Hello,

We build compact six-axis industrial robots, sold and serviced through dealers. We need a wrist gearbox unit that tilts and turns the tool. Dealers will exchange it whole, so it must arrive greased and adjusted. We expect 3,000 a year.

Motors and brakes stay in the forearm. Each side has a 6 mm belt of 3 mm pitch for a 36-tooth pulley on the tilt axis, and gives that pulley up to 7,000 rpm and 0.5 N m, with short peaks of 1 N m. Belt centres lie 53 mm from the wrist centre on the tilt-drive side, 52 mm on the other.

On the tilt-drive side the forearm offers a 60 mm bore and twelve M4 screws on a 52 mm circle, at 38 mm from the wrist centre. The other side brings a 76.2 x 88.9 x 6.35 mm bearing, its inner face at 30.3 mm, and an 80 x 90 x 5 mm seal outside it. The axes meet 90 mm behind the tool face, which follows ISO 9409-1-40-4-M6, plus a fifth M6 and two M3 on the same circle. Our brackets need two M4 holes, 20 mm apart, above and below the nose.

The payload is 12 kg, loading tilt with 21 N m and turn with 11 N m. Tilt covers ±130° at 420°/s, turn ±400° at 720°/s. Lost motion should stay within 2 arc-minutes per axis. Fitted in the forearm, the unit must meet IP67.

It should fit a box of 155 x 125 x 110 mm and weigh 1.5 kg, as its weight comes off what the arm can lift.

We aim at a works cost of €900, with €60,000 for tooling. Our shop does precision turning, milling and grinding. It cannot cut gear teeth, and skilled fitters are scarce.

Regards,
Head of product, robot arms

---

**1. What the wrist must carry**

- Payload: 12 kg weighs 118 N. A tilt load of 21 N m puts its centre 21/118 = 0.178 m from the wrist centre, at most 88 mm beyond the tool face.
- Tilt speed: 420°/s is 70 rpm. Turn speed: 720°/s is 120 rpm.
- The 90 mm from wrist centre to tool face is fixed, so length along the nose is scarce.

**2. Reduce after the corner, not before it**

Turning power arrives along the tilt axis and must go round a right angle. A reducer ahead of the bevel pair would send 11 N m through teeth at a mean radius of 11.1 mm, a force of 990 N. A backlash of 0.09 mm would also reach the tool whole, as 28 arc-minutes.

I put a 1:1 spiral bevel pair first and a 50:1 strain wave gear in the nose. Before losses, the teeth then carry 11/50 = 0.22 N m, or 20 N, and their backlash shrinks to 0.6 arc-minute at the tool. The gears have module 1.25 and 20 teeth, and are bought hardened and lapped as a pair.

**3. Ratios and reducer sizes**

A planetary gear of 80:1 needs at least two stages, and the play of its last stage reaches the tool undivided. Strain wave gears suit the lost-motion target better.

- Tilt: the flexspline is held by the forearm and the circular spline turns the housing, so an 80:1 set gives 81:1. The pulley runs at 70 x 81 = 5,670 rpm. A 100:1 set would need 7,070 rpm, above the limit. A 50:1 set would need 21/51 = 0.41 N m, or 0.59 N m at an assumed 70% efficiency.
- Turn: 50:1 needs 6,000 rpm, and 6,070 rpm while tilting the adverse way. An 80:1 set would need 9,600 rpm.
- Tilt is size 20, rated 24 N m with a 51 N m peak. A size 25 cup would be about 31 mm in radius, as large as the roller circle it must pass inside.
- At that peak, each of the twelve M3 screws in the tilt flexspline's hub must hold 51/0.013/12 = 327 N by friction. That needs 2.2 kN of preload at a friction of 0.15: 68% of the yield load in class 8.8, but 40% in class 12.9. They must be class 12.9, which the parts list doesn't name yet.
- Turn is size 17, rated 21 N m against 11 N m, with a 44 N m peak.

The driven bevel reaches 13.3 mm from the nose axis and the tilt gear's teeth begin at 14.5 mm. Both fit, with little to spare.

**4. One row of rollers at each output**

Each output bearing is one row of crossed rollers, 3.5 mm across, on circles of 63 mm (tilt) and 55 mm (turn). Two 7 mm ball bearings would take 14 mm of the nose, where the roller groove takes 5 mm. Only 2 mm is free between the carrier's screw heads and the turn gear.

The turn load lets the payload's centre lie 11/118 = 0.093 m off the turn axis, and so 120 mm from the middle of the turn rollers: a moment of 118 N x 0.12 m = 14 N m. With 42 rollers, the worst one carries about 85 N: 69 N from this moment and 16 N from the weight itself.

The rollers run directly in the tool flange and the tilt inner ring. One outer flank is ground in the outer ring, the other in a race ring pressed in behind the rollers, so the bearing can be closed. The large rings are 42CrMo4, which can be hardened at the raceway. The race rings are 100Cr6.

**5. A hollow T for the housing**

The housing is A356 aluminium, gravity die cast round three sand cores, mostly with 3 mm walls.

- Milling from solid would start from a 118.5 x 84.5 x 99 mm block of 2.7 kg, and tools would have to undercut the gear room. The €900 aim speaks against this.
- Pressure die casting needs steel cores that draw straight out. The room is 87 mm across behind a 70 mm bore, so they would lock.

Each end is faced, bored and drilled in one set-up. A 26 mm rib ties the nose to the cup's lip.

**6. Input shafts that keep their mesh**

Each bevel shaft has a 6900 bearing that locates it and a 6800 that slides, preloaded by a wave spring of 53 N. One end screw clamps gear, shim, bearing rings and spacer against a collar. In hard braking the turn wave generator pushes its shaft toward the gears with an estimated 82 N, more than the spring gives. A retainer therefore nips the outer ring of that 6900 on a shim.

Brass shims in 0.05 mm grades set gear contact and a backlash of 0.06 to 0.09 mm. This costs less than holding every depth in the chain to hundredths, and asks for gauging instead of hand fitting.

The pulleys are 7075-T6, keyed and pressed on with 0.032 mm of interference. Aluminium outgrows steel by about 0.005 mm on 8 mm at an assumed 73 °C, so they still grip.

**7. Keeping grease in and water out**

Lip seals of 60 x 68 and 50 x 60 mm close the outputs, and two of 10 x 16 mm close the input shafts. Seven O-rings close the joints. An eighth, in the cup, stops the forearm's bearing from creeping. No cable or hose passes through the unit.

**8. Making**

- Housing: cast, machined, painted.
- Rings, tool flange and shafts: turned, with raceways and seal tracks hardened and ground.
- Cartridge body, carrier, cover and lobed flange: turned from 6061-T6, with the flange's lobes milled. They carry only small bearings.
- Pulleys: turned, with belt grooves milled.
- Carrier retainer: cut from sheet. Shims: cut from brass foil.
- Bought: both strain wave sets, bevel pair, rollers, ball bearings, springs, seals and screws. The shop cuts no gear teeth.

**9. Assembly and service**

1. Build the driven bevel's shaft into its carrier. Fit it in the nose under the retainer.
2. Build the cartridge with turn shaft, pulley and driving bevel. Turn it into mesh from the cup side and check backlash.
3. Fit the turn wave generator, then close the nose with the turn reducer, built on the tool flange and packed with grease.
4. Build and grease the tilt reducer on its inner ring. Three short M3 and three M2.5 screws hold the stack together. Close the drive side with twelve M3 screws.
5. Leak test through the M5 port at the back, and fill the bevel room to two thirds with a cover screw out as vent.
6. Press on the tilt pulley last, as it stands over the cover's screws.

Dealers exchange the whole unit. In the workshop, puller threads free the pulleys and two M4 jack threads part the tilt outer ring from the circular spline.

**10. Check against the brief**

- Volume, 3,000 a year: to be tested. Shim gauging sets the pace.
- Box, 155 x 125 x 110 mm: met, 139.5 x 112.2 x 99 mm.
- Mass, 1.5 kg: missed. I estimate 1.7 kg dry plus 0.1 kg of grease, even with pockets in the cartridge and flange. Steel rings are the price of ground raceways. Will you accept 1.8 kg, which takes 0.3 kg more off what the arm can lift? If not, the design must lose 0.3 kg before release. It has to be worked out how much of that the housing (0.40 kg) and the large rings, circular splines and tool flange (0.72 kg) can give and still be stiff enough. The model doesn't have this saving yet.
- Torques, 21 and 11 N m: below the gears' rated 24 and 21 N m, but such ratings usually hold at 2,000 rpm. Gear life at our speeds isn't shown and must be worked out. Tilt has little margin.
- Payload, 12 kg: to be tested, for stiffness and bearing life.
- Ranges: met within the unit, which has no stops. The controller must limit travel.
- Speeds: met at the pulleys, 5,670 and 6,070 of 7,000 rpm. The gear maker must say whether the sets allow this on grease. Heating is to be tested.
- Pulley torque: about 0.37 and 0.31 N m at 70% efficiency. To be tested, above all cold.
- Pulley peaks, 1 N m: missed on tilt, where 81 x 0.7 = 57 N m exceeds the gear's 51 N m. Can your controller cap the pulleys at 51/81 = 0.63 and 44/50 = 0.88 N m? If not, tilt needs a stronger set.
- Lost motion: to be tested.
- IP67 in the forearm: to be tested.
- Forearm, belt, tool and bracket interfaces: met. Drawn are a 60 mm spigot, twelve M4 on 52 mm at 38 mm, an 88.9 mm bearing seat to 30.3 mm, a 90 x 5 mm seal seat, belts at 53 and 52 mm, five M6 and two M3 on 40 mm at 90 mm, and M4 pairs 20 mm apart.
- Delivered greased and adjusted: met by steps 2 to 5.
- Works cost and tooling: not costed. The casting, bought gears and foil shims serve them. Quotes must be set against €900 and €60,000 before release.
- No gear cutting: met.
- Few skilled fitters: to be tested, in the gauging of shims and the backlash check.

Weak spots:

- Tilting with the turn pulley held turns the tool by a fiftieth of the tilt. The controller must correct it.
- The cup wall is 2.05 mm round the forearm's bearing and 1.3 mm at the O-ring groove. Its stress and stretch under load have yet to be calculated; if too high, the barrel must get thicker.

design.py (build123d, millimetres) builds the pieces and their assembly, and ends with product, the parts list, where each made piece names the folder of its shop programs. Its other words: bodies: what moves as one, the first standing still; joins: how the copies of a body hold; joints: a tree, each at 0 in the pose drawn; holds_by: the pair that keeps a setting, or hand, or load; couples: gears, screws, belts and cables; order: each copy with the way it comes from, and how far; show: about six seconds of the product at work; stands: false if it is held, hung or bolted down; mounted: what a wall, door or bench holds; part_of: the larger machine; yearly: how many are made in a year; spec: the ratings, loads, sizes and flows of such a product; turn: leaves its place by turning; lead: screwed in along its way; tools: tool points with their payload; unit: two parts of one bought reducer or screw. Part 1 of 2:

FILE: design.py
"""Tilt unit (axes 5 and 6) of a compact six-axis robot.

Two belts from the forearm drive it. One pulley turns a strain wave gear that tilts the housing;
the other turns a spiral bevel pair and a second strain wave gear that turns the tool flange.
Race rings and standard parts aside, a piece has its origin at the wrist centre; a round piece
has its axis along z, so that z is the distance from that centre.
"""
import math
from collections import namedtuple
from functools import cache

from build123d import *


TILT_RANGE, TURN_RANGE = 130, 400
TILT_RATIO, TURN_RATIO = 80, 50  # cup-type strain wave gears
PILOT, GROUND_PILOT = 0.01, 0.005  # radial clearance of a pilot, taken off the spigot
LEAD = 0.3  # lead-in chamfer
HUB_SPIGOT = 2.8  # how far a flexspline's hub reaches into the bore that centres it
PITCH = {2.5: 0.45, 3: 0.5, 4: 0.7, 5: 0.8, 6: 1}  # ISO metric coarse
CORD, GLAND_DEPTH, GLAND_WIDTH = 1, 0.75, 1.4  # O-rings and their grooves
SEAL_WIDTH = 4  # lip seals
DOWEL_TIGHT, DOWEL_FREE = 2.98, 3.02  # reamed holes for a pin ISO 2338 3 m6

# Housing: the cross bar lies along y, the nose along x
WALL, STOCK = 3, 1
BLEND = 0.9
LIP_R, LIP_FACE, LIP_BACK = 49.5, -42.5, -39
CENTRE_HEIGHT = LIP_R
BARREL_R, CUP_BACK = 46.5, -14.4
WAIST_R = 38.5
DRUM_R, DRUM_BACK, DRUM_FACE = 47.25, 8.5, 19
NECK_R, NECK_FLAT_END = 33.75, 46
NOSE_R, NOSE_BACK, NOSE_FACE = 42, 52.2, 69
FACE_DRAFT = 0.7  # a cast shoulder rises toward its root
RIB_HALF, RIB_BLEND = 13, 0.7
PAD_Z, PAD_BACK, PAD_FRONT, PAD_HALF = 39.5, 48, 57.3, 13
PAD_HOLE_X, PAD_HOLE_Y = 52, 10
MARK_FROM, MARK_WIDTH, MARK_DEPTH = 14, 2, 0.8  # calibration mark under the drive drum
# Radius and end of the cup's steps. They take the forearm's seal 80 x 90 x 5 and its thin-section bearing KA030, 76.2 x 88.9 x 6.35
CUP_BORES = [(45, -37.5), (88.9 / 2, -30.3), (42.5, -27.5)]
CUP_FLOOR = CUP_BORES[-1][1]
CUP_RING_Y = -31
CARTRIDGE_SEAT, CARRIER_SEAT = 24, 49
BEVEL_PILOT_R, CARTRIDGE_PILOT_FROM, CARRIER_PILOT_FROM, CARRIER_BORE_END = 14, 18, 43, 33
DRUM_PILOT_R, NOSE_PILOT_R = 35, 31
NOSE_BORE_R, NOSE_SEAT = 40.25, 67
PORT_Y, PORT_FACE, PORT_BOSS_R = -3, 41, 5.5  # the grease port at the back of the waist
CORE_PRINT, CORE_JOINT = 16, 8

# Crossed roller bearings: one outer flank is ground in the steel outer ring, the other in a race ring that is pressed into it
# The vee is ground to the rollers' size, without play; they come in grades of 0.002, and are picked to preload it
ROLLER_D, ROLLER_L, LAND = 3.5, 3.3, 0.5
VEE = ROLLER_D / math.sqrt(2)  # half diagonal of the raceway's square
RACE_RING_WALL, RACE_RING_SKIRT = 3.8, 1.5
RACE_PRESS, RACE_NIP = 0.006, 0.01  # a race ring's radial interference, and how far it stands proud for the circular spline to clamp it
Race = namedtuple("Race", "r z rollers ring")
TILT_RACE, TURN_RACE = Race(31.5, 28, 48, 6), Race(27.5, 76.5, 42, 4)

# Tilt reducer
TILT_RING_R, TILT_SEAM, TILT_RING_TOP = 43, 25.5, 31
TILT_COLLAR_R, TILT_COLLAR_TOP, TILT_SEAL_R = 36, 35.5, 34
INNER_RING_R, INNER_RING_TOP = 30, 38
COVER_R, COVER_SEAT, COVER_TOP, COVER_BOSS_R, COVER_BOSS_TOP = 22.25, 33.2, 39.3, 12, 46.6
TILT_BOLT_R, TILT_BOLT_STEP = 39.5, 24
TILT_WEB, TILT_HUB_R, TILT_PILOT_R = 28.5, 16, 10
TILT_FLEX_R, TILT_GEAR_FROM, TILT_GEAR_TO = 25, 14.5, 20.5  # size 20

# Turn reducer and tool flange, ISO 9409-1-40-4-M6
TURN_RING_R, TURN_RING_BACK, TURN_RING_TOP = 39.75, 69, 75.5
TURN_COLLAR_R, TURN_COLLAR_TOP, TURN_SEAL_R = 33.5, 84, 30
FLANGE_R, FLANGE_FACE, FLANGE_BOLT_R, RECESS_R, RECESS_FLOOR = 25, 90, 20, 12.5, 82.5
TURN_BOLT_R = 37
TURN_WEB, TURN_HUB_R, TURN_PILOT_R = 77.8, 13.6, 6
TURN_FLEX_R, TURN_GEAR_FROM, TURN_GEAR_TO = 21, 58, 64.5  # size 17

# Cartridge and carrier of the bevel pair
SHIM = 0.5  # with bearings of full width; the grades run from 0.4 to 0.9 in steps of 0.05
BODY_R, BODY_TOP, BODY_FOOT_R, BODY_FOOT_TOP = 27.25, 40, 32.5, 26.5
LOBE_TOP, LOBE_WIDTH, LOBE_RING_R, LOBE_BOSS_R, LOBE_BOSS_TOP = 43, 15, 19.5, 17, 45.5
BEVEL_BEARING = 19.5
CARTRIDGE_BEARING, CARRIER_BEARING = 31, 45.5
CARRIER_R, CARRIER_FLANGE_R, RETAINER = 11.2, 22, 1.5
Bearing = namedtuple("Bearing", "r outside width split shoulder")
B6900, B6800, B688 = Bearing(5, 11, 6, 6.9, 9.6), Bearing(5, 9.5, 5, 6.45, 8.3), Bearing(4, 8, 5, 5.3, 6.9)
CARRIER_TOP, CARRIER_STEP = CARRIER_BEARING + B6900.width, CARRIER_BEARING - SHIM
# On each bevel's shaft the end screw clamps gear, shim, inner rings and spacer against a collar. The 6900 locates the shaft; a wave spring
# behind the sliding 6800 preloads both, the way the teeth thrust, whatever the heat
COLLAR_R, COLLAR, END_PLAY = 6.4, 1.5, 0.05
SPRING_BORE_R, SPRING_R, SPRING_STRIP, SPRING_WAVES, SPRING_HEIGHT = 7.3, 9.3, 0.25, 3, 1.6
END_WASHER_R, END_WASHER, END_GAP = 5.5, 1.5, 0.3  # the shaft ends short of its hub, so that the washer clamps

# Spiral bevel pair, bought hardened, ground and lapped together
BEVEL_MODULE, BEVEL_TEETH, BEVEL_FACE, BEVEL_FLOOR = 1.25, 20, 4, 11
MOUNTING_DISTANCE = BEVEL_BEARING - SHIM
PRESSURE_ANGLE, SPIRAL_ANGLE, BACKLASH = 20, 30, 0.03
ADDENDUM, DEDENDUM, ROOT_HALF, ROOT_HEIGHT = 0.85, 1.2, 0.62, 0.53  # in modules
CONE = math.radians(45)
HEEL = BEVEL_MODULE * BEVEL_TEETH / 2 / math.sin(CONE)
TOE = HEEL - BEVEL_FACE

# Shafts and pulleys; flared grooves with round tips for a 3 mm GT belt, 6 wide, ISO 13050
SEAT_R, TRACK_R, INPUT_SEAL_R = 4, 5, 8
PRESS, BEARING_PRESS = 0.016, 0.002  # radial interference of a pulley (u5, so that the light alloy still grips when hot) and of a bearing (k5)
PULLEY_SLIDE = 4  # a pulley slides this far, and has found its key, before the press begins
KEY, KEY_LENGTH, KEY_DEPTH = 2, 6, 1.2  # DIN 6885 A
PULLEY_TEETH, PULLEY_R, PULLEY_WIDTH, BELT_FACE = 36, 16.8, 9, 7.4
GROOVE_R, GROOVE_DEPTH, GROOVE_FLARE, TIP_R = 0.9, 1.25, 10, 0.3
PULLEY_FLANGE_R, PULLEY_FLANGE_RIM = 19, 0.9
TILT_PULLEY_BACK, TURN_PULLEY_BACK = 47.6, 46.6
PULLEY_HUB_R, PULLEY_RIM_R, PULLEY_RECESS = 7.5, 13.3, 5
TILT_BEARING, COVER_BEARING = 22.5, 34.7
COVER_SEAL = COVER_BEARING + B6800.width + SHIM
COVER_SHIM_BORE_R, COVER_SHIM_R = 7.3, 9.3  # it takes up the end play, so that the wave generator cannot creep into its cup
BONDED_SEAL = 1  # under the head of each cover screw, as these lie inside the cover's O-ring
TILT_HUB_END, TURN_HUB_FROM, TURN_HUB_END = 13.5, 57, 65  # wave generator hubs

# Holes on a circle: radius, angles, the face that they start from, their way along z, size and depth
Holes = namedtuple("Holes", "r angles z way d depth kind", defaults=["plain"])


def steps(first, step, count):
    return [first + step * k for k in range(count)]


TILT_BOLTS = Holes(TILT_BOLT_R, [side * a for side in (1, -1) for a in steps(TILT_BOLT_STEP, TILT_BOLT_STEP, 6)], TILT_RING_TOP, -1, 3.4, TILT_RING_TOP - TILT_SEAM, "through")
TILT_SHORT_BOLTS = TILT_BOLTS._replace(angles=[0, 132, 228])  # these end in the circular spline
TILT_TIES = TILT_BOLTS._replace(angles=[60, 180, 300], d=2.9)
TILT_JACKS = TILT_BOLTS._replace(angles=[84, 276], d=4, kind="tapped through")
TILT_DOWEL = Holes(TILT_BOLT_R, [162], DRUM_FACE, -1, DOWEL_TIGHT, 5, "reamed")
DRUM_THREADS = TILT_BOLTS._replace(z=DRUM_FACE, d=3, depth=6.8, kind="tapped")
FOREARM_THREADS = Holes(26, steps(15, 30, 12), INNER_RING_TOP, -1, 4, 6, "tapped")
COVER_THREADS = Holes(17.25, steps(55, 90, 4), COVER_SEAT, -1, 3, COVER_SEAT - TILT_WEB, "tapped through")
COVER_BOLTS = COVER_THREADS._replace(z=COVER_TOP, d=3.4, depth=COVER_TOP - COVER_SEAT, kind="through")
TILT_HUB_THREADS = COVER_THREADS._replace(r=13, angles=steps(10, 30, 12))
TURN_BOLTS = Holes(TURN_BOLT_R, steps(0, 45, 8), TURN_RING_TOP, -1, 3.4, TURN_RING_TOP - TURN_RING_BACK, "through")
TURN_TIES = TURN_BOLTS._replace(angles=steps(22.5, 90, 4), d=2.5, kind="tapped through")
NOSE_THREADS = TURN_BOLTS._replace(z=NOSE_SEAT, d=3, depth=8.3, kind="tapped")
TIE_POCKETS = TURN_TIES._replace(z=NOSE_SEAT, d=5, depth=2.8, kind="flat")
TURN_DOWEL = Holes(TURN_BOLT_R, [247.5], NOSE_SEAT, -1, DOWEL_TIGHT, 6.2, "reamed")
TOOL_THREADS = Holes(FLANGE_BOLT_R, [45, 75, 135, 225, 315], FLANGE_FACE, -1, 6, 8.5, "tapped")
TOOL_PIN = Holes(FLANGE_BOLT_R, [270], FLANGE_FACE, -1, 6, 8, "reamed")
TOOL_SMALL = Holes(FLANGE_BOLT_R, [0, 180], FLANGE_FACE, -1, 3, 5, "tapped")
TURN_HUB_THREADS = Holes(9.75, steps(0, 45, 8), RECESS_FLOOR, -1, 4, RECESS_FLOOR - TURN_WEB, "tapped through")
FLANGE_POCKETS = Holes(18.2, [20, 105, 160, 200, 340], TURN_WEB, 1, 7, 9.8, "flat")  # between the tool's threads, to save weight
PIN_SIDE_POCKETS = FLANGE_POCKETS._replace(angles=[247.5, 292.5], d=5.5)
BODY_BOLTS = Holes(24.25, [a + b for a in steps(0, 90, 4) for b in (30, 60)], BODY_TOP, -1, 3.4, BODY_TOP - CARTRIDGE_SEAT, "through")
CUP_THREADS = BODY_BOLTS._replace(z=CARTRIDGE_SEAT, d=3, depth=6.8, kind="tapped")
LOBE_THREADS = Holes(23.25, steps(0, 90, 4), BODY_TOP, -1, 3, 7.8, "tapped")
LOBE_BOLTS = LOBE_THREADS._replace(z=LOBE_TOP, d=3.4, depth=LOBE_TOP - BODY_TOP, kind="through")
CARRIER_THREADS = Holes(18, steps(45, 90, 4), CARRIER_SEAT, -1, 3, 6.8, "tapped")
CARRIER_BOLTS = CARRIER_THREADS._replace(z=CARRIER_TOP, d=3.4, depth=CARRIER_TOP - CARRIER_SEAT, kind="through")
PAD_THREADS = Holes(PAD_HOLE_Y, [90, 270], PAD_Z, -1, 4, 7.5, "tapped")
PORT_THREAD = Holes(0, [0], PORT_FACE, -1, 5, PORT_FACE - WAIST_R + WALL + 0.2, "tapped through")
# The holes in the pulleys take a puller, or a wrench that holds the shaft
TILT_PULLEY_HOLES = Holes(11, [90, 270], TILT_PULLEY_BACK + PULLEY_WIDTH, -1, 4, PULLEY_WIDTH, "tapped through")
TURN_PULLEY_HOLES = Holes(10.4, [69, 249], TURN_PULLEY_BACK + PULLEY_WIDTH - PULLEY_RECESS, -1, 3, PULLEY_WIDTH - PULLEY_RECESS, "tapped through")
END_THREAD = Holes(0, [0], 0, -1, 3, 7.5, "tapped")

# The three arms of the T, seen from the wrist centre
DRIVE = Plane((0, 0, 0), x_dir=(1, 0, 0), z_dir=(0, 1, 0)).location
CUP = Plane((0, 0, 0), x_dir=(1, 0, 0), z_dir=(0, -1, 0)).location
NOSE = Plane((0, 0, 0), x_dir=(0, 1, 0), z_dir=(1, 0, 0)).location
PADS = [Pos(PAD_HOLE_X, 0, 0), Pos(PAD_HOLE_X, 0, 0) * Rot(180, 0, 0)]
PORT = Plane((0, PORT_Y, 0), x_dir=(0, 1, 0), z_dir=(-1, 0, 0)).location
OVER = Rot(180, 0, 0)


def polar(r, angle):
    return r * math.cos(math.radians(angle)), r * math.sin(math.radians(angle))


def spots(group, z=None):
    return [Pos(*polar(group.r, a), group.z if z is None else z) for a in group.angles]


def chamfered(profile):
    """The corners of a profile of (r, z) or (r, z, chamfer)."""
    points = []
    for k, (r, z, *size) in enumerate(profile):
        for other in (profile[k - 1], profile[(k + 1) % len(profile)]) if size else ():
            share = size[0] / math.dist((r, z), other[:2])
            points.append((r + (other[0] - r) * share, z + (other[1] - z) * share))
        if not size:
            points.append((r, z))
    return points


def section(profile):
    """Half a section of a round piece."""
    with BuildSketch(Plane.XZ) as sketch:
        with BuildLine():
            Polyline(*chamfered(profile), close=True)
        make_face()
    return sketch.sketch


def cast_section(profile, frame):
    """Half a section of (r, z) or (r, z, corner radius), about one arm of the T."""
    with BuildSketch(Plane.XZ) as sketch:
        with BuildLine():
            Polyline(*[p[:2] for p in profile], close=True)
        make_face()
        for r, z, *radius in profile:
            if radius:
                fillet(sketch.vertices().sort_by_distance((r, z, 0))[0], radius[0])
    return frame * sketch.sketch


def tube(inside, outside, start, end):
    return [(inside, start), (outside, start), (outside, end), (inside, end)]


def drill_size(group):
    if group.kind.startswith("tapped"):
        return round(group.d - PITCH[group.d], 2)
    return round(group.d - 0.2, 1) if group.kind == "reamed" else group.d


def drill_depth(group):
    """How deep the drill's full diameter goes in a blind hole."""
    return group.depth + (1.6 * PITCH[group.d] if group.kind == "tapped" else 0.6)


def drill_point(d):
    return d / 2 / math.tan(math.radians(70))


def holes(*groups):
    """What drills, taps and reamers take out."""
    tools = []
    for group in groups:
        r, core = group.d / 2, drill_size(group) / 2
        profile = [(0, 0), (r, 0), (r, -group.depth), (0, -group.depth)]
        if group.kind in ("tapped", "reamed"):
            floor = -drill_depth(group)
            mouth = [(r + LEAD, 0), (r, -LEAD)] if group.kind == "reamed" or group.r == 0 else [(r, 0)]
            profile = [(0, 0), *mouth, (r, -group.depth), (core, -group.depth), (core, floor), (0, floor - drill_point(2 * core))]
        with BuildPart() as tool:
            revolve(section(profile), Axis.Z)
        tools += [spot * (tool.part if group.way < 0 else OVER * tool.part) for spot in spots(group)]
    return tools


def threads(*groups, frame=Location()):
    """The tapped holes as the product lists them."""
    return [{"male": False, "d": g.d, "pitch": PITCH[g.d], "from": list((frame * spot).position), "to": list((frame * spot * Pos(0, 0, g.way * g.depth)).position)}
            for g in groups for spot in spots(g)]


# ---------------------------------------------------------------- housing

def cup_bore():
    """The cup's stepped bore, with a lead to each seat and a square shoulder for the bearing, and the cartridge's seat."""
    (seal_r, seal_end), (bearing_r, bearing_end), (floor_r, floor) = [(r, -y) for r, y in CUP_BORES]
    ring, groove_r = -CUP_RING_Y, bearing_r + GLAND_DEPTH
    return [(0, -LIP_FACE), (seal_r + 0.8, -LIP_FACE), (seal_r, -LIP_FACE - 0.8), (seal_r, seal_end), (bearing_r, seal_end - seal_r + bearing_r),
            (bearing_r, ring + GLAND_WIDTH), (groove_r, ring + GLAND_WIDTH), (groove_r, ring), (bearing_r, ring),
            (bearing_r, bearing_end), (floor_r, bearing_end), (floor_r, floor), (BODY_FOOT_R + 0.1, floor),
            (BODY_FOOT_R + 0.1, CARTRIDGE_SEAT), (BEVEL_PILOT_R + 0.6, CARTRIDGE_SEAT), (BEVEL_PILOT_R, CARTRIDGE_SEAT - 0.6),
            (BEVEL_PILOT_R, CARTRIDGE_PILOT_FROM - 2), (0, CARTRIDGE_PILOT_FROM - 2)]


def drum_bore():
    return [(0, DRUM_FACE), (DRUM_PILOT_R + 0.4, DRUM_FACE), (DRUM_PILOT_R, DRUM_FACE - 0.4), (DRUM_PILOT_R, DRUM_FACE - 4.8), (0, DRUM_FACE - 4.8)]


def nose_bore():
    pad_r = CARRIER_FLANGE_R + 1
    return [(0, NOSE_FACE), (NOSE_BORE_R + LEAD, NOSE_FACE), (NOSE_BORE_R, NOSE_FACE - LEAD), (NOSE_BORE_R, NOSE_SEAT), (NOSE_PILOT_R + 0.4, NOSE_SEAT),
            (NOSE_PILOT_R, NOSE_SEAT - 0.4), (NOSE_PILOT_R, NOSE_SEAT - 6), (pad_r, NOSE_SEAT - 6), (pad_r, CARRIER_SEAT), (BEVEL_PILOT_R + 0.5, CARRIER_SEAT),
            (BEVEL_PILOT_R, CARRIER_SEAT - 0.5), (BEVEL_PILOT_R, CARRIER_BORE_END), (0, CARRIER_BORE_END)]


@cache
def housing_skin():
    """The casting's outside, with stock on its three ends. It parts at z = 0."""
    cross_bar = [(0, LIP_FACE - 4), (LIP_R, LIP_FACE - 4), (LIP_R, LIP_BACK, 0.6), (BARREL_R, LIP_BACK + 0.5, 1), (BARREL_R, CUP_BACK, 0.8),
                 (WAIST_R, CUP_BACK + FACE_DRAFT, 1), (WAIST_R, DRUM_BACK - FACE_DRAFT, 1), (DRUM_R, DRUM_BACK, 0.8), (DRUM_R, NECK_R + 3), (0, NECK_R + 3)]
    nose = [(0, 0), (NECK_R, 0), (NECK_R, NOSE_BACK - FACE_DRAFT, 1), (NOSE_R, NOSE_BACK, 0.6), (NOSE_R, NOSE_FACE + 4), (0, NOSE_FACE + 4)]
    with BuildPart() as skin:
        revolve(cast_section(cross_bar, DRIVE * Rot(0, 0, 180)), Axis.Y)
        revolve(cast_section(nose, NOSE), Axis.X)
        fillet([e for e in skin.edges() if e.geom_type not in (GeomType.CIRCLE, GeomType.LINE)], BLEND)
        # The nose drum runs on into the cup's lip as a rib, blended into the valley between them
        with Locations((BARREL_R - 4, 4 - NECK_R, 0)):
            rib = Box(NOSE_BACK - BARREL_R + 6, NOSE_R - NECK_R + 4.3, 2 * RIB_HALF, align=(Align.MIN, Align.MAX, Align.CENTER)).bounding_box()
        rims = [e for e in skin.edges() if all(math.isclose(abs((e @ t).Z), RIB_HALF, abs_tol=1e-4) for t in (0, 0.5, 1))]
        fillet([e for e in rims if rib.min.Y + 0.1 < (e @ 0.5).Y < 0 and rib.min.X < (e @ 0.5).X < rib.max.X - 0.1], RIB_BLEND)
        with BuildPart(mode=Mode.SUBTRACT):
            revolve(cast_section(tube(NOSE_R, NOSE_R + 4, BARREL_R - 5, NOSE_BACK + 3), NOSE), Axis.X)
            revolve(cast_section(cross_bar, DRIVE * Rot(0, 0, 180)), Axis.Y, mode=Mode.SUBTRACT)
        # The neck stays round beside the tilt reducer
        revolve(cast_section(tube(NECK_R, DRUM_R, DRUM_PILOT_R, NOSE_BACK - 3), NOSE * Rot(0, 0, -40)), Axis.X, 80, mode=Mode.SUBTRACT)
        # The boss of the grease port
        revolve(cast_section([(0, WAIST_R - 2), (PORT_BOSS_R + 0.5, WAIST_R - 2), (PORT_BOSS_R, PORT_FACE + STOCK, 0.6), (0, PORT_FACE + STOCK + 0.3)], PORT), Axis((0, PORT_Y, 0), (1, 0, 0)))
        # A pad on top and one below
        for side in (1, -1):
            with BuildSketch(Plane.XY.offset(side * (NECK_R - 4))) as foot:
                with Locations((PAD_BACK + 3.6, 0)):
                    RectangleRounded(8, 2 * PAD_HALF + 1.6, 1.9)
            extrude(foot.sketch, side * (PAD_Z + STOCK - NECK_R + 4), taper=2)
        # Stock on the ends, which fall away from the parting
        with BuildSketch(Plane.YZ) as ends:
            Polygon((LIP_FACE - 0.8, -51), (DRUM_FACE + 0.8, -51), (DRUM_FACE + 2.2, 0), (DRUM_FACE + 0.8, 51), (LIP_FACE - 0.8, 51), (LIP_FACE - 2.2, 0), align=None)
        with BuildSketch(Plane.XZ) as front:
            Polygon((NECK_FLAT_END - 0.8, -45), (NOSE_FACE + 0.8, -45), (NOSE_FACE + 2, 0), (NOSE_FACE + 0.8, 45), (NECK_FLAT_END - 0.8, 45), (NECK_FLAT_END - 2, 0), align=None)
        bar_zone = extrude(ends.sketch, 55, both=True, mode=Mode.PRIVATE)
        nose_zone = extrude(front.sketch, 43, both=True, mode=Mode.PRIVATE)
        add(bar_zone + nose_zone, mode=Mode.INTERSECT)
    return skin.part


# Three sand cores, each with a print at one end of the T; those of cup and nose are pasted into sockets in the middle one
CORED_PILOT_R = BEVEL_PILOT_R - STOCK


@cache
def gear_core():
    """Its box parts at z = 0, and has a slide toward the cup and one toward the nose, which draw the bosses."""
    seat_back, bulkhead = -CARTRIDGE_SEAT + WALL, CARRIER_SEAT - WALL
    cross_bar = [(0, seat_back + 0.8), (WAIST_R - WALL, seat_back, 1), (WAIST_R - WALL + 1, CUP_FLOOR + WALL + 0.3, 1), (BARREL_R - WALL, CUP_FLOOR + WALL + 0.5, 2), (BARREL_R - WALL, CUP_BACK - WALL, 2),
                 (WAIST_R - WALL, CUP_BACK - WALL + FACE_DRAFT, 2), (WAIST_R - WALL, DRUM_FACE - 4.5), (DRUM_PILOT_R - STOCK, DRUM_FACE - 3), (DRUM_PILOT_R - STOCK, DRUM_FACE + CORE_PRINT), (0, DRUM_FACE + CORE_PRINT)]
    neck = [(0, 0), (NECK_R - WALL, 0), (NECK_R - WALL, bulkhead - 0.5, 2), (BEVEL_PILOT_R + WALL + 1, bulkhead, 1), (BEVEL_PILOT_R + WALL, CARRIER_PILOT_FROM, 1), (0, CARRIER_PILOT_FROM + 0.5)]
    pilot_boss = [(0, -CARTRIDGE_SEAT), (BEVEL_PILOT_R + WALL + 2, -CARTRIDGE_SEAT), (BEVEL_PILOT_R + WALL, -CARTRIDGE_PILOT_FROM, 1), (0, 0.5 - CARTRIDGE_PILOT_FROM)]
    with BuildPart() as core:
        revolve(cast_section(neck, NOSE), Axis.X)
        with BuildSketch(Plane.YZ) as between:
            Polygon((seat_back + 1.5, -40), (DRUM_BACK - 1.5, -40), (DRUM_BACK, 0), (DRUM_BACK - 1.5, 40), (seat_back + 1.5, 40), (seat_back + 0.7, 0), align=None)
        extrude(between.sketch, CARRIER_SEAT, mode=Mode.INTERSECT)
        revolve(cast_section(cross_bar, DRIVE * Rot(0, 0, 180)), Axis.Y)
        revolve(cast_section(tube(0, CORED_PILOT_R, 0, CARRIER_PILOT_FROM + 1), NOSE * Rot(0, 0, 90)), Axis.X)
        # The boss that carries the cartridge's pilot and its O-ring all round
        revolve(cast_section(pilot_boss, DRIVE * Rot(0, 0, 180)), Axis.Y, mode=Mode.SUBTRACT)
        # Bosses for the screws of cartridge and carrier
        for frame, group in ((CUP, CUP_THREADS), (NOSE, CARRIER_THREADS)):
            end = group.z - drill_depth(group) - 2
            with BuildPart(mode=Mode.PRIVATE) as boss:
                revolve(cast_section([(0, end), (3.3, end, 1.5), (3.7, group.z - 1), (0, group.z - 1)], Location()), Axis.Z)
            add([frame * spot * boss.part for spot in spots(group, 0)], mode=Mode.SUBTRACT)
    return core.part


@cache
def cup_core():
    """A body of revolution, from a box of two halves."""
    (seal_r, seal_end), (bearing_r, bearing_end), (floor_r, floor) = [(r - STOCK, y - STOCK) for r, y in CUP_BORES]
    seat, foot_r, joint = -CARTRIDGE_SEAT - STOCK, BODY_FOOT_R - STOCK, 1 - CARTRIDGE_PILOT_FROM
    with BuildPart() as core:
        revolve(cast_section([(0, LIP_FACE - CORE_PRINT), (seal_r, LIP_FACE - CORE_PRINT), (seal_r, seal_end - 2), (bearing_r, seal_end - 1), (bearing_r, bearing_end - 1.5), (floor_r, bearing_end),
                              (floor_r - 1.5, floor - 0.3), (foot_r, floor), (foot_r - 1, seat - 0.6), (CORED_PILOT_R, seat), (CORED_PILOT_R, joint), (CORED_PILOT_R - 1, joint + CORE_JOINT), (0, joint + CORE_JOINT)],
                             DRIVE * Rot(0, 0, 180)), Axis.Y)
    return core.part


@cache
def nose_core():
    """Its box parts across its axis, at the bays."""
    seat, joint, under_pad, under_threads = CARRIER_SEAT + STOCK, CARRIER_PILOT_FROM + 1, PAD_Z - 10.5, TURN_BOLT_R - 3.5
    with BuildPart() as core:
        revolve(cast_section([(0, joint - CORE_JOINT), (CORED_PILOT_R - 5, joint - CORE_JOINT), (CORED_PILOT_R - 4, joint), (CORED_PILOT_R, joint), (CORED_PILOT_R, seat + 0.1), (under_pad, seat + 0.2, 1.5),
                              (under_pad, NOSE_BACK + WALL, 1.5), (under_threads, NOSE_BACK + WALL + 0.4, 2), (under_threads, NOSE_SEAT - 4.5), (NOSE_PILOT_R - STOCK, NOSE_SEAT - 3),
                              (NOSE_PILOT_R - STOCK, NOSE_FACE + CORE_PRINT), (0, NOSE_FACE + CORE_PRINT)], NOSE * Rot(0, 0, 90)), Axis.X)
        # Bays thin the nose drum between its screws, on the two sides that have no pad
        bay = [(under_pad, NOSE_BACK + WALL + 0.6), (NOSE_R - WALL, NOSE_BACK + WALL + 0.9, 1.5), (NOSE_R - WALL, NOSE_SEAT - 5.2, 1.5), (under_pad, NOSE_SEAT - 4.7)]
        for start in (-45, 135):
            revolve(cast_section(bay, NOSE * Rot(0, 0, start)), Axis.X, 90)
        with BuildSketch(Plane(NOSE).offset(NOSE_BACK)) as bosses:
            with PolarLocations(TURN_BOLT_R + 2, len(NOSE_THREADS.angles)):
                SlotCenterToCenter(4, 7.4)
        extrude(bosses.sketch, NOSE_SEAT - NOSE_BACK, mode=Mode.SUBTRACT)
    return core.part


@cache
def housing_room():
    with BuildPart() as room:
        add(gear_core())
        add(cup_core())
        add(nose_core())
    return room.part


def make_housing():
    with BuildPart() as housing:
        add(housing_skin())
        add(housing_room(), mode=Mode.SUBTRACT)
        # The three ends, and the flat that clears the tilt reducer
        with BuildSketch() as plan:
            Polygon((-55, LIP_FACE), (NOSE_FACE, LIP_FACE), (NOSE_FACE, 45), (NECK_FLAT_END, 45), (NECK_FLAT_END, DRUM_FACE), (-55, DRUM_FACE), align=None)
        extrude(plan.sketch, 55, both=True, mode=Mode.INTERSECT)
        revolve(CUP * section(cup_bore()), Axis.Y, mode=Mode.SUBTRACT)
        revolve(DRIVE * section(drum_bore()), Axis.Y, mode=Mode.SUBTRACT)
        revolve(NOSE * section(nose_bore()), Axis.X, mode=Mode.SUBTRACT)
        with Locations(*[(PAD_FRONT - 6, 0, side * (PAD_Z + 2)) for side in (1, -1)]):
            Box(12, 40, 4, mode=Mode.SUBTRACT)
        with BuildSketch(Plane.XY.offset(-DRUM_R + MARK_DEPTH)) as mark:
            with Locations((0, MARK_FROM + 4)):
                SlotOverall(8, MARK_WIDTH, rotation=90)
        extrude(mark.sketch, -2, mode=Mode.SUBTRACT)
        add([DRIVE * hole for hole in holes(DRUM_THREADS, TILT_DOWEL)], mode=Mode.SUBTRACT)
        add([CUP * hole for hole in holes(CUP_THREADS)], mode=Mode.SUBTRACT)
        add([NOSE * hole for hole in holes(NOSE_THREADS, TIE_POCKETS, TURN_DOWEL, CARRIER_THREADS)], mode=Mode.SUBTRACT)
        add([pad * hole for pad in PADS for hole in holes(PAD_THREADS)], mode=Mode.SUBTRACT)
        with BuildSketch(Plane(PORT).offset(PORT_FACE)) as spot_face:
            Circle(PORT_BOSS_R + 1)
        extrude(spot_face.sketch, 2 * STOCK, mode=Mode.SUBTRACT)
        add([PORT * hole for hole in holes(PORT_THREAD)], mode=Mode.SUBTRACT)
    return housing.part


# ---------------------------------------------------------------- output bearings

def inner_raceway(race):
    """The vee groove, upward, with a relief at its root for the grinding wheel."""
    land, root = race.r - LAND, race.r - VEE
    return [(land, race.z - VEE + LAND), (root + LAND, race.z - LAND), (root - 0.1, race.z - LAND), (root - 0.1, race.z + LAND), (root + LAND, race.z + LAND), (land, race.z + VEE - LAND)]


def outer_raceway(race, seal):
    """From the seal's shoulder over the outer ring's own flank, to the floor of the race ring's seat."""
    return [(race.r + LAND, seal), (race.r + LAND, race.z + VEE - LAND), (race.r + VEE, race.z), (race.r + RACE_RING_WALL, race.z)]


def race_ring_profile(race):
    """The other flank, on a skirt that stiffens it; its origin is in the middle plane of the rollers."""
    outside, back = race.r + RACE_RING_WALL + RACE_PRESS, -race.ring - RACE_NIP
    skirt = race.r + RACE_RING_WALL - RACE_RING_SKIRT
    return [(skirt, back), (outside, back, LEAD), (outside, 0, LEAD), (race.r + VEE, 0), (race.r + LAND, LAND - VEE), (race.r + LAND, -VEE), (skirt, -VEE - 0.8)]


def make_tilt_race_ring():
    with BuildPart() as ring:
        revolve(section(race_ring_profile(TILT_RACE)), Axis.Z)
    return ring.part


def make_turn_race_ring():
    with BuildPart() as ring:
        revolve(section(race_ring_profile(TURN_RACE)), Axis.Z)
    return ring.part


def roller_cage(race):
    """Half a ring of rollers, crossed in turn, in their cage."""
    step = 360 / race.rollers
    with BuildPart() as cage:
        revolve(section(tube(race.r - 0.25, race.r + 0.25, race.z - 2.7, race.z + 2.7)).rotate(Axis.Z, 0.1), Axis.Z, 179.8)
        with Locations(*[Rot(0, 0, step * (k + 0.5)) * Pos(race.r, 0, race.z) * Rot(0, 45 if k % 2 else -45, 0) for k in range(race.rollers // 2)]):
            Cylinder(ROLLER_D / 2, ROLLER_L)
    return cage.part


def make_tilt_rollers():
    return roller_cage(TILT_RACE)


def make_turn_rollers():
    return roller_cage(TURN_RACE)


# ---------------------------------------------------------------- tilt reducer

TILT_OUTER_PROFILE = [
    (TILT_RING_R, TILT_SEAM, 0.4), (TILT_RING_R, TILT_RING_TOP - 1.5), (TILT_RING_R - 0.7, TILT_RING_TOP), (TILT_COLLAR_R, TILT_RING_TOP), (TILT_COLLAR_R, TILT_COLLAR_TOP, 0.5),
    (TILT_SEAL_R, TILT_COLLAR_TOP, 0.4), (TILT_SEAL_R, TILT_COLLAR_TOP - SEAL_WIDTH), *outer_raceway(TILT_RACE, TILT_COLLAR_TOP - SEAL_WIDTH), (TILT_RACE.r + RACE_RING_WALL, TILT_SEAM, LEAD)]
TILT_SKIRT_R, TILT_SKIRT_END = TILT_FLEX_R + 1.5, TILT_RACE.z - 3
TILT_INNER_PROFILE = [
    (TILT_PILOT_R, TILT_WEB, LEAD), (TILT_SKIRT_R, TILT_WEB, 0.5), (TILT_SKIRT_R, TILT_SKIRT_END),
    (TILT_RACE.r - LAND, TILT_SKIRT_END, LEAD), *inner_raceway(TILT_RACE), (TILT_RACE.r - LAND, TILT_RACE.z + 3, LEAD), (INNER_RING_R, TILT_RACE.z + 3), (INNER_RING_R, INNER_RING_TOP, 0.6),
    (COVER_R, INNER_RING_TOP, 0.5), (COVER_R, COVER_SEAT), (TILT_PILOT_R, COVER_SEAT, LEAD)]
WINDOW_R, WINDOW_WIDTH, WINDOW_ARC = 19, 5, 52  # in the web, between the cover's screws, to save weight
WINDOW_ANGLES = [angle - 45 for angle in COVER_THREADS.angles]
COVER_GLAND = COVER_SEAT + 2
COVER_RELIEF_R, COVER_RELIEF = 15, COVER_SEAT + 0.8  # over the tips of the flexspline's screws
COVER_PROFILE = [
    (B6800.outside, COVER_RELIEF, 0.4), (COVER_RELIEF_R, COVER_RELIEF), (COVER_RELIEF_R, COVER_SEAT),
    (COVER_R - PILOT, COVER_SEAT, LEAD), (COVER_R - PILOT, COVER_GLAND), (COVER_R - GLAND_DEPTH, COVER_GLAND),
    (COVER_R - GLAND_DEPTH, COVER_GLAND + GLAND_WIDTH), (COVER_R - PILOT, COVER_GLAND + GLAND_WIDTH), (COVER_R - PILOT, COVER_TOP, 0.9), (COVER_BOSS_R, COVER_TOP), (COVER_BOSS_R, COVER_BOSS_TOP, 0.5),
    (TRACK_R + 1, COVER_BOSS_TOP), (TRACK_R + 1, COVER_SEAL + SEAL_WIDTH), (INPUT_SEAL_R, COVER_SEAL + SEAL_WIDTH), (INPUT_SEAL_R, COVER_SEAL, LEAD), (B6800.outside, COVER_SEAL)]


def pulley_end(back):
    """The end of a shaft's seal track, which stops the pulley; the pulley's seat, and the slip fit that leads onto it."""
    end = back + PULLEY_WIDTH
    return [(TRACK_R - PILOT, back, LEAD), (SEAT_R + PRESS, back), (SEAT_R + PRESS, end - PULLEY_SLIDE), (SEAT_R - PILOT, end - PULLEY_SLIDE), (SEAT_R - PILOT, end, 0.4), (0, end)]


TILT_SHAFT_FROM, BEARING_SEAT_R = TILT_HUB_END + END_GAP, B6900.r + BEARING_PRESS
TILT_SHAFT_PROFILE = [
    (0, TILT_SHAFT_FROM), (SEAT_R, TILT_SHAFT_FROM, LEAD), (SEAT_R, TILT_BEARING + B688.width), (B6800.r, TILT_BEARING + B688.width, 0.2), (B6800.r, COVER_BEARING - 2), (B6800.r + 1, COVER_BEARING - 2, 0.2),
    (B6800.r + 1, COVER_BEARING, 0.2), (BEARING_SEAT_R, COVER_BEARING), (BEARING_SEAT_R, COVER_BEARING + B6800.width), (TRACK_R - PILOT, COVER_BEARING + B6800.width), *pulley_end(TILT_PULLEY_BACK)]
TILT_KEYS = [TILT_HUB_END + 4.5, TILT_PULLEY_BACK + 3.6]
TILT_SHAFT_THREADS = [END_THREAD._replace(z=TILT_SHAFT_FROM, way=1), END_THREAD._replace(z=TILT_PULLEY_BACK + PULLEY_WIDTH)]


def keyseats(centres):
    with BuildSketch(Plane.YZ.offset(SEAT_R - KEY_DEPTH)) as sketch:
        with Locations(*[(0, z) for z in centres]):
            SlotOverall(KEY_LENGTH, KEY, rotation=90)
    return sketch.sketch


def make_tilt_outer_ring():
    with BuildPart() as ring:
        revolve(section(TILT_OUTER_PROFILE), Axis.Z)
        add(holes(TILT_BOLTS, TILT_SHORT_BOLTS, TILT_TIES, TILT_JACKS), mode=Mode.SUBTRACT)
    return ring.part


def make_tilt_inner_ring():
    with BuildPart() as ring:
        revolve(section(TILT_INNER_PROFILE), Axis.Z)
        with BuildSketch(Plane.XY.offset(TILT_WEB)) as windows:
            with PolarLocations(0, len(WINDOW_ANGLES), WINDOW_ANGLES[0]):
                SlotArc(CenterArc((0, 0), WINDOW_R, -WINDOW_ARC / 2, WINDOW_ARC, mode=Mode.PRIVATE), WINDOW_WIDTH)
        extrude(windows.sketch, COVER_SEAT - TILT_WEB, dir=(0, 0, 1), mode=Mode.SUBTRACT)
        add(holes(FOREARM_THREADS, COVER_THREADS, TILT_HUB_THREADS), mode=Mode.SUBTRACT)
    return ring.part


def make_input_cover():
    with BuildPart() as cover:
        revolve(section(COVER_PROFILE), Axis.Z)
        add(holes(COVER_BOLTS), mode=Mode.SUBTRACT)
    return cover.part


def make_tilt_shaft():
    with BuildPart() as shaft:
        revolve(section(TILT_SHAFT_PROFILE), Axis.Z)
        add(holes(*TILT_SHAFT_THREADS), mode=Mode.SUBTRACT)
        extrude(keyseats(TILT_KEYS), KEY, mode=Mode.SUBTRACT)
    return shaft.part


# ---------------------------------------------------------------- pulleys

KEYWAY_END_R, KEYWAY_LENGTH = SEAT_R - KEY_DEPTH + KEY + 0.1, 7  # a blind keyway from the back
GROOVE_ANGLES = steps(180 / PULLEY_TEETH, 360 / PULLEY_TEETH, PULLEY_TEETH)


def pulley_profile(back):
    """The flange rises from the very end of the grooves."""
    face = back + PULLEY_WIDTH
    return [(SEAT_R, back, 0.2), (PULLEY_FLANGE_R, back, 0.2), (PULLEY_FLANGE_R, back + PULLEY_FLANGE_RIM), (PULLEY_R, face - BELT_FACE), (PULLEY_R, face, 0.2), (SEAT_R, face, LEAD)]


def groove_side(offset=0):
    """One side of the groove on +x, or a path that far off it: the bottom, the flank's two ends, and where the tip's radius runs into the rim."""
    centre, normal = Vector(PULLEY_R - GROOVE_DEPTH + GROOVE_R, 0), Vector(*polar(1, 90 + GROOVE_FLARE))
    along, start = Vector(*polar(1, GROOVE_FLARE)), centre + normal * (GROOVE_R + TIP_R)
    tip = start + along * (math.sqrt(start.dot(along) ** 2 - start.length ** 2 + (PULLEY_R - TIP_R) ** 2) - start.dot(along))
    return centre - Vector(GROOVE_R - offset, 0), centre + normal * (GROOVE_R - offset), tip - normal * (TIP_R + offset), tip + tip.normalized() * (TIP_R + offset)


def belt_grooves(face):
    bottom, root, shoulder, rim = groove_side()
    with BuildSketch() as groove:
        with BuildLine():
            RadiusArc(bottom, root, GROOVE_R)
            Line(root, shoulder)
            RadiusArc(shoulder, rim, -TIP_R)
            Polyline(rim, rim + Vector(0.5, 0), (rim.X + 0.5, 0))
            mirror(about=Plane.XZ)
        make_face()
    with BuildSketch(Plane.XY.offset(face)) as sketch:
        with PolarLocations(0, PULLEY_TEETH, GROOVE_ANGLES[0]):
            add(groove.sketch)
    return sketch.sketch


def blind_keyway(back):
    with BuildSketch(Plane.XY.offset(back)) as sketch:
        with Locations((KEYWAY_END_R / 2, 0)):
            SlotCenterToCenter(KEYWAY_END_R, KEY)
    return sketch.sketch


def make_tilt_pulley():
    with BuildPart() as pulley:
        revolve(section(pulley_profile(TILT_PULLEY_BACK)), Axis.Z)
        extrude(belt_grooves(TILT_PULLEY_BACK + PULLEY_WIDTH), -BELT_FACE, mode=Mode.SUBTRACT)
        extrude(blind_keyway(TILT_PULLEY_BACK), KEYWAY_LENGTH, mode=Mode.SUBTRACT)
        add(holes(TILT_PULLEY_HOLES), mode=Mode.SUBTRACT)
    return pulley.part


def make_turn_pulley():
    face = TURN_PULLEY_BACK + PULLEY_WIDTH
    with BuildPart() as pulley:
        revolve(section(pulley_profile(TURN_PULLEY_BACK)), Axis.Z)
        revolve(section(tube(PULLEY_HUB_R, PULLEY_RIM_R, face - PULLEY_RECESS, face)), Axis.Z, mode=Mode.SUBTRACT)
        extrude(belt_grooves(face), -BELT_FACE, mode=Mode.SUBTRACT)
        extrude(blind_keyway(TURN_PULLEY_BACK), KEYWAY_LENGTH, mode=Mode.SUBTRACT)
        add(holes(TURN_PULLEY_HOLES), mode=Mode.SUBTRACT)
    return pulley.part


# ---------------------------------------------------------------- bevel pair

def on_cone(distance, height):
    """Radius and z of a point at that distance along the pitch cone and that height above it."""
    return distance * math.sin(CONE) + height * math.cos(CONE), distance * math.cos(CONE) - height * math.sin(CONE)


def gap_outline():
    """One side of a tooth gap from the root up, as (half width, height) in modules: a full-round root under an involute flank."""
    pitch_r, pressure = BEVEL_TEETH / 2 / math.cos(CONE), math.radians(PRESSURE_ANGLE)
    points = [(ROOT_HALF * math.sin(math.radians(a)), ROOT_HEIGHT * (1 - math.cos(math.radians(a))) - DEDENDUM) for a in (0, 30, 60, 85)]
    for height in (-0.45, -0.2, 0.1, 0.4, 0.75, 1.1):
        roll = math.acos(pitch_r * math.cos(pressure) / (pitch_r + height))
        half = (math.pi / 4 + BACKLASH / 2 / BEVEL_MODULE) / pitch_r + math.tan(roll) - roll - math.tan(pressure) + pressure
        points.append(((pitch_r + height) * math.sin(half), (pitch_r + height) * math.cos(half) - pitch_r))
    return points


def gap_point(distance, across, height, hand):
    """A point of the tooth gap that is centred on +x at mid face; hand is 1 or -1."""
    module = BEVEL_MODULE * distance / HEEL
    r, z = on_cone(distance, height * module)
    twist = hand * math.tan(math.radians(SPIRAL_ANGLE)) / math.sin(CONE) * math.log(math.hypot(r, z, across * module) / (HEEL - BEVEL_FACE / 2))
    return Vector(r, across * module, z).rotate(Axis.Z, math.degrees(twist))


def tooth_gap(hand):
    side = gap_outline()
    outline = [(-across, height) for across, height in side[:0:-1]] + side
    faces = []
    for distance in steps(TOE - 0.5, (BEVEL_FACE + 1) / 4, 5):
        points = [gap_point(distance, across, height, hand) for across, height in outline]
        plane = Plane(points[0], z_dir=(points[-1] - points[0]).cross(points[len(side) - 1] - points[0]))
        points = [p.project_to_plane(plane) for p in points]
        faces.append(Wire([Edge.make_spline(points), Edge.make_line(points[-1], points[0])]))
    return Solid.make_loft(faces)


BEVEL_TIP, BEVEL_BACK = ADDENDUM * BEVEL_MODULE, on_cone(HEEL, -3.2)
BEVEL_PROFILE = [(SEAT_R, BEVEL_FLOOR, 0.2), (TOE / math.sin(CONE) - BEVEL_FLOOR, BEVEL_FLOOR), on_cone(TOE, BEVEL_TIP * TOE / HEEL), on_cone(HEEL, BEVEL_TIP), BEVEL_BACK,
                 (COLLAR_R, BEVEL_BACK[1], 0.5), (COLLAR_R, MOUNTING_DISTANCE, 0.1), (SEAT_R, MOUNTING_DISTANCE, LEAD)]
DRIVING_HAND, DRIVEN_HAND = 1, -1
DRIVING_PHASE, DRIVEN_PHASE = 0, 180 / BEVEL_TEETH  # a tooth of one stands in a gap of the other


def bevel_gear(hand, phase):
    gap = tooth_gap(hand)
    with BuildPart() as gear:
        revolve(section(BEVEL_PROFILE), Axis.Z)
        with PolarLocations(0, BEVEL_TEETH, phase):
            add(gap, mode=Mode.SUBTRACT)
        with Locations((KEYWAY_END_R, 0, BEVEL_KEY)):
            Box(KEY, KEY, 2 * KEY_LENGTH, align=(Align.MAX, Align.CENTER, Align.CENTER), mode=Mode.SUBTRACT)
    return gear.part


def make_driving_bevel():
    return bevel_gear(DRIVING_HAND, DRIVING_PHASE)


def make_driven_bevel():
    return bevel_gear(DRIVEN_HAND, DRIVEN_PHASE)


def collared_seat(bearing):
    """The seat of the 6900, and the collar behind it."""
    top = bearing + B6900.width
    return [(B6900.r, bearing), (BEARING_SEAT_R, bearing), (BEARING_SEAT_R, top), (COLLAR_R, top, 0.2), (COLLAR_R, top + COLLAR, 0.2)]


GEAR_SEAT_FROM, GEAR_SEAT_TO, BEVEL_SHAFT_END = BEVEL_FLOOR + END_GAP, BEVEL_BEARING + END_GAP, TURN_HUB_END - END_GAP
GEAR_END = [(0, GEAR_SEAT_FROM), (SEAT_R, GEAR_SEAT_FROM, LEAD), (SEAT_R, GEAR_SEAT_TO), (B6800.r, GEAR_SEAT_TO, LEAD)]
TURN_SHAFT_PROFILE = [*GEAR_END, *collared_seat(CARTRIDGE_BEARING), (TRACK_R - PILOT, CARTRIDGE_BEARING + B6900.width + COLLAR), *pulley_end(TURN_PULLEY_BACK)]
SHAFT_WAIST = [(B6900.r, BEVEL_BEARING + 6.5), (B6900.r - 1, BEVEL_BEARING + 8.5), (B6900.r - 1, CARRIER_BEARING - 3.5), (B6900.r, CARRIER_BEARING - 1.5)]
BEVEL_SHAFT_PROFILE = [*GEAR_END, *SHAFT_WAIST, *collared_seat(CARRIER_BEARING), (B688.split, CARRIER_TOP + COLLAR), (B688.split, TURN_HUB_FROM, 0.2),
                       (SEAT_R, TURN_HUB_FROM), (SEAT_R, BEVEL_SHAFT_END, LEAD), (0, BEVEL_SHAFT_END)]
BEVEL_KEY = BEVEL_FLOOR + 4.5
TURN_KEYS, BEVEL_SHAFT_KEYS = [BEVEL_KEY, TURN_PULLEY_BACK + 3.6], [BEVEL_KEY, TURN_HUB_FROM + 3.7]
TURN_SHAFT_THREADS = [END_THREAD._replace(z=GEAR_SEAT_FROM, way=1), END_THREAD._replace(z=TURN_PULLEY_BACK + PULLEY_WIDTH)]
BEVEL_SHAFT_THREADS = [TURN_SHAFT_THREADS[0], END_THREAD._replace(z=BEVEL_SHAFT_END)]


def make_turn_shaft():
    with BuildPart() as shaft:
        revolve(section(TURN_SHAFT_PROFILE), Axis.Z)
        add(holes(*TURN_SHAFT_THREADS), mode=Mode.SUBTRACT)
        extrude(keyseats(TURN_KEYS), KEY, mode=Mode.SUBTRACT)
    return shaft.part


def make_bevel_shaft():
    with BuildPart() as shaft:
        revolve(section(BEVEL_SHAFT_PROFILE), Axis.Z)
        add(holes(*BEVEL_SHAFT_THREADS), mode=Mode.SUBTRACT)
        extrude(keyseats(BEVEL_SHAFT_KEYS), KEY, mode=Mode.SUBTRACT)
    return shaft.part


# ---------------------------------------------------------------- cartridge and carrier

SPRING_SEAT = BEVEL_BEARING - SPRING_HEIGHT
LIP_BORE_R, LIP_END = SPRING_BORE_R - 0.1, SPRING_SEAT - 1.4


def bearing_bore(step):
    """The step under the 6900, the bore in which the 6800 slides, and the lip that the wave spring stands on."""
    return [(B6900.outside, step), (B6800.outside, step, LEAD), (B6800.outside, SPRING_SEAT), (LIP_BORE_R, SPRING_SEAT), (LIP_BORE_R, LIP_END)]


BODY_GLAND, SPIGOT_R = CARTRIDGE_SEAT - 3.3, BEVEL_PILOT_R - PILOT
BODY_PROFILE = [
    (SPIGOT_R, LIP_END, 0.6), (SPIGOT_R, BODY_GLAND), (BEVEL_PILOT_R - GLAND_DEPTH, BODY_GLAND), (BEVEL_PILOT_R - GLAND_DEPTH, BODY_GLAND + GLAND_WIDTH),
    (SPIGOT_R, BODY_GLAND + GLAND_WIDTH), (SPIGOT_R, CARTRIDGE_SEAT), (BODY_FOOT_R, CARTRIDGE_SEAT, LEAD), (BODY_FOOT_R, BODY_FOOT_TOP, LEAD), (BODY_R, BODY_FOOT_TOP), (BODY_R, BODY_TOP, LEAD),
    (B6900.outside + GLAND_WIDTH, BODY_TOP), (B6900.outside + GLAND_WIDTH, BODY_TOP - GLAND_DEPTH), (B6900.outside, BODY_TOP - GLAND_DEPTH, LEAD), *bearing_bore(CARTRIDGE_BEARING - END_PLAY)]
POCKET_DEPTH = BODY_TOP - CARTRIDGE_SEAT - 2  # a ring pocket, with a bay between each two screws, saves weight

BODY_POCKET = tube(BEVEL_PILOT_R + 0.2, 20.7, CARTRIDGE_SEAT, CARTRIDGE_SEAT + POCKET_DEPTH)
BODY_BAYS = Holes(22.6, steps(15, 30, 12), CARTRIDGE_SEAT, 1, 6, POCKET_DEPTH, "flat")
LOBE_SEAL, LOBE_SPIGOT = LOBE_BOSS_TOP - 1 - SEAL_WIDTH, CARTRIDGE_BEARING + B6900.width
LOBED_PROFILE = [
    (B6900.shoulder, LOBE_SPIGOT), (B6900.outside - PILOT, LOBE_SPIGOT, 0.2), (B6900.outside - PILOT, BODY_TOP), (BODY_R - 0.25, BODY_TOP, LEAD), (BODY_R - 0.25, LOBE_TOP, 0.5), (LOBE_BOSS_R, LOBE_TOP),
    (LOBE_BOSS_R, LOBE_BOSS_TOP, 0.5), (TRACK_R + 1, LOBE_BOSS_TOP), (TRACK_R + 1, LOBE_SEAL + SEAL_WIDTH), (INPUT_SEAL_R, LOBE_SEAL + SEAL_WIDTH), (INPUT_SEAL_R, LOBE_SEAL, LEAD), (B6900.shoulder, LOBE_SEAL)]
LOBE_ROOT_R = 2.5
LOBE_EDGE = 0.4
CARRIER_PROFILE = [  # a tube that takes the driven bevel's two bearings
    (CARRIER_R, LIP_END, 0.4), (CARRIER_R, CARRIER_PILOT_FROM - 2), (SPIGOT_R, CARRIER_PILOT_FROM), (SPIGOT_R, CARRIER_SEAT),
    (CARRIER_FLANGE_R, CARRIER_SEAT, LEAD), (CARRIER_FLANGE_R, CARRIER_TOP, LEAD), (B6900.outside, CARRIER_TOP, 0.4), *bearing_bore(CARRIER_STEP)]
SHIM_BORE_R, RETAINER_BORE_R = SEAT_R + 0.1, B6900.shoulder
CARRIER_SHIM_BORE_R, CARRIER_SHIM_R = B6800.outside + LEAD, B6900.outside - 0.2


def spacer_profile(second_bearing):
    """A sleeve between the inner rings."""
    start, bore = BEVEL_BEARING + B6800.width, B6900.r + 0.025
    return [(bore, start), (COLLAR_R, start, 0.1), (COLLAR_R, second_bearing, 0.1), (bore, second_bearing)]


def make_cartridge_body():
    with BuildPart() as body:
        revolve(section(BODY_PROFILE), Axis.Z)
        revolve(section(BODY_POCKET), Axis.Z, mode=Mode.SUBTRACT)
        add(holes(BODY_BAYS, BODY_BOLTS, LOBE_THREADS), mode=Mode.SUBTRACT)
    return body.part


def make_lobed_flange():
    with BuildPart() as flange:
        revolve(section(LOBED_PROFILE), Axis.Z)
        with BuildSketch(Plane.XY.offset(LOBE_SPIGOT)) as lobes:
            Circle(LOBE_RING_R)
            Rectangle(3 * BODY_R, LOBE_WIDTH)
            Rectangle(LOBE_WIDTH, 3 * BODY_R)
            fillet([v for v in lobes.vertices() if math.hypot(v.X, v.Y) < BODY_R], LOBE_ROOT_R)
        with BuildPart(mode=Mode.PRIVATE) as cross:
            extrude(lobes.sketch, LOBE_TOP - LOBE_SPIGOT)
            chamfer(cross.edges().group_by(Axis.Z)[-1], LOBE_EDGE)
            Cylinder(LOBE_BOSS_R + 1, 2 * LOBE_BOSS_TOP)
        add(cross.part, mode=Mode.INTERSECT)
        add(holes(LOBE_BOLTS), mode=Mode.SUBTRACT)
    return flange.part


def make_bevel_carrier():
    with BuildPart() as carrier:
        revolve(section(CARRIER_PROFILE), Axis.Z)
        add(holes(CARRIER_BOLTS), mode=Mode.SUBTRACT)
    return carrier.part


def make_cartridge_spacer():
    with BuildPart() as spacer:
        revolve(section(spacer_profile(CARTRIDGE_BEARING)), Axis.Z)
    return spacer.part


def make_carrier_spacer():
    with BuildPart() as spacer:
        revolve(section(spacer_profile(CARRIER_BEARING)), Axis.Z)
    return spacer.part


def flat_ring(inside, outside, z, thickness, *bolts):
    with BuildPart() as ring:
        with BuildSketch(Plane.XY.offset(z)):
            Circle(outside)
            Circle(inside, mode=Mode.SUBTRACT)
            for group in bolts:
                with Locations(*spots(group, 0)):
                    Circle(group.d / 2, mode=Mode.SUBTRACT)
        extrude(amount=thickness)
    return ring.part


def make_cover_shim():
    return flat_ring(COVER_SHIM_BORE_R, COVER_SHIM_R, COVER_SEAL - SHIM, SHIM)


def make_bevel_shim():
    # It lies on the shaft behind a gear's hub, and sets contact and backlash
    return flat_ring(SHIM_BORE_R, COLLAR_R, MOUNTING_DISTANCE, SHIM)


def make_carrier_shim():
    # It is picked so that the retainer nips the 6900's outer ring: in braking, the wave generator would push the driven bevel into tight mesh
    return flat_ring(CARRIER_SHIM_BORE_R, CARRIER_SHIM_R, CARRIER_STEP, SHIM)


def make_carrier_retainer():
    return flat_ring(RETAINER_BORE_R, CARRIER_FLANGE_R, CARRIER_TOP, RETAINER, CARRIER_BOLTS)


# ---------------------------------------------------------------- turn reducer

TURN_RACE_SEAT_R = TURN_RACE.r + RACE_RING_WALL
TURN_OUTER_PROFILE = [
    (TURN_RING_R, TURN_RING_BACK, LEAD), (TURN_RING_R, TURN_RING_TOP, 0.5), (TURN_COLLAR_R, TURN_RING_TOP), (TURN_COLLAR_R, TURN_COLLAR_TOP, 0.8), (TURN_SEAL_R, TURN_COLLAR_TOP, 0.4),
    (TURN_SEAL_R, TURN_COLLAR_TOP - SEAL_WIDTH), *outer_raceway(TURN_RACE, TURN_COLLAR_TOP - SEAL_WIDTH), (TURN_RACE_SEAT_R, TURN_RING_BACK + GLAND_DEPTH, LEAD),
    (TURN_RACE_SEAT_R + GLAND_WIDTH, TURN_RING_BACK + GLAND_DEPTH), (TURN_RACE_SEAT_R + GLAND_WIDTH, TURN_RING_BACK)]
TURN_SKIRT_R, TURN_SKIRT_END, TURN_PILOT_FLOOR = TURN_FLEX_R + 1.3, TURN_RACE.z - 3, TURN_WEB + HUB_SPIGOT + 0.2
FLANGE_PROFILE = [
    (0, TURN_PILOT_FLOOR), (TURN_PILOT_R, TURN_PILOT_FLOOR), (TURN_PILOT_R, TURN_WEB, LEAD), (TURN_SKIRT_R, TURN_WEB, 0.5), (TURN_SKIRT_R, TURN_SKIRT_END), (TURN_RACE.r - LAND, TURN_SKIRT_END, LEAD),
    *inner_raceway(TURN_RACE), (TURN_RACE.r - LAND, TURN_RACE.z + 3, LEAD), (FLANGE_R - PILOT, TURN_RACE.z + 3), (FLANGE_R - PILOT, FLANGE_FACE, 1),
    (RECESS_R, FLANGE_FACE, 0.8), (RECESS_R, RECESS_FLOOR), (0, RECESS_FLOOR)]


def make_turn_outer_ring():
    with BuildPart() as ring:
        revolve(section(TURN_OUTER_PROFILE), Axis.Z)
        add(holes(TURN_BOLTS, TURN_TIES), mode=Mode.SUBTRACT)
    return ring.part
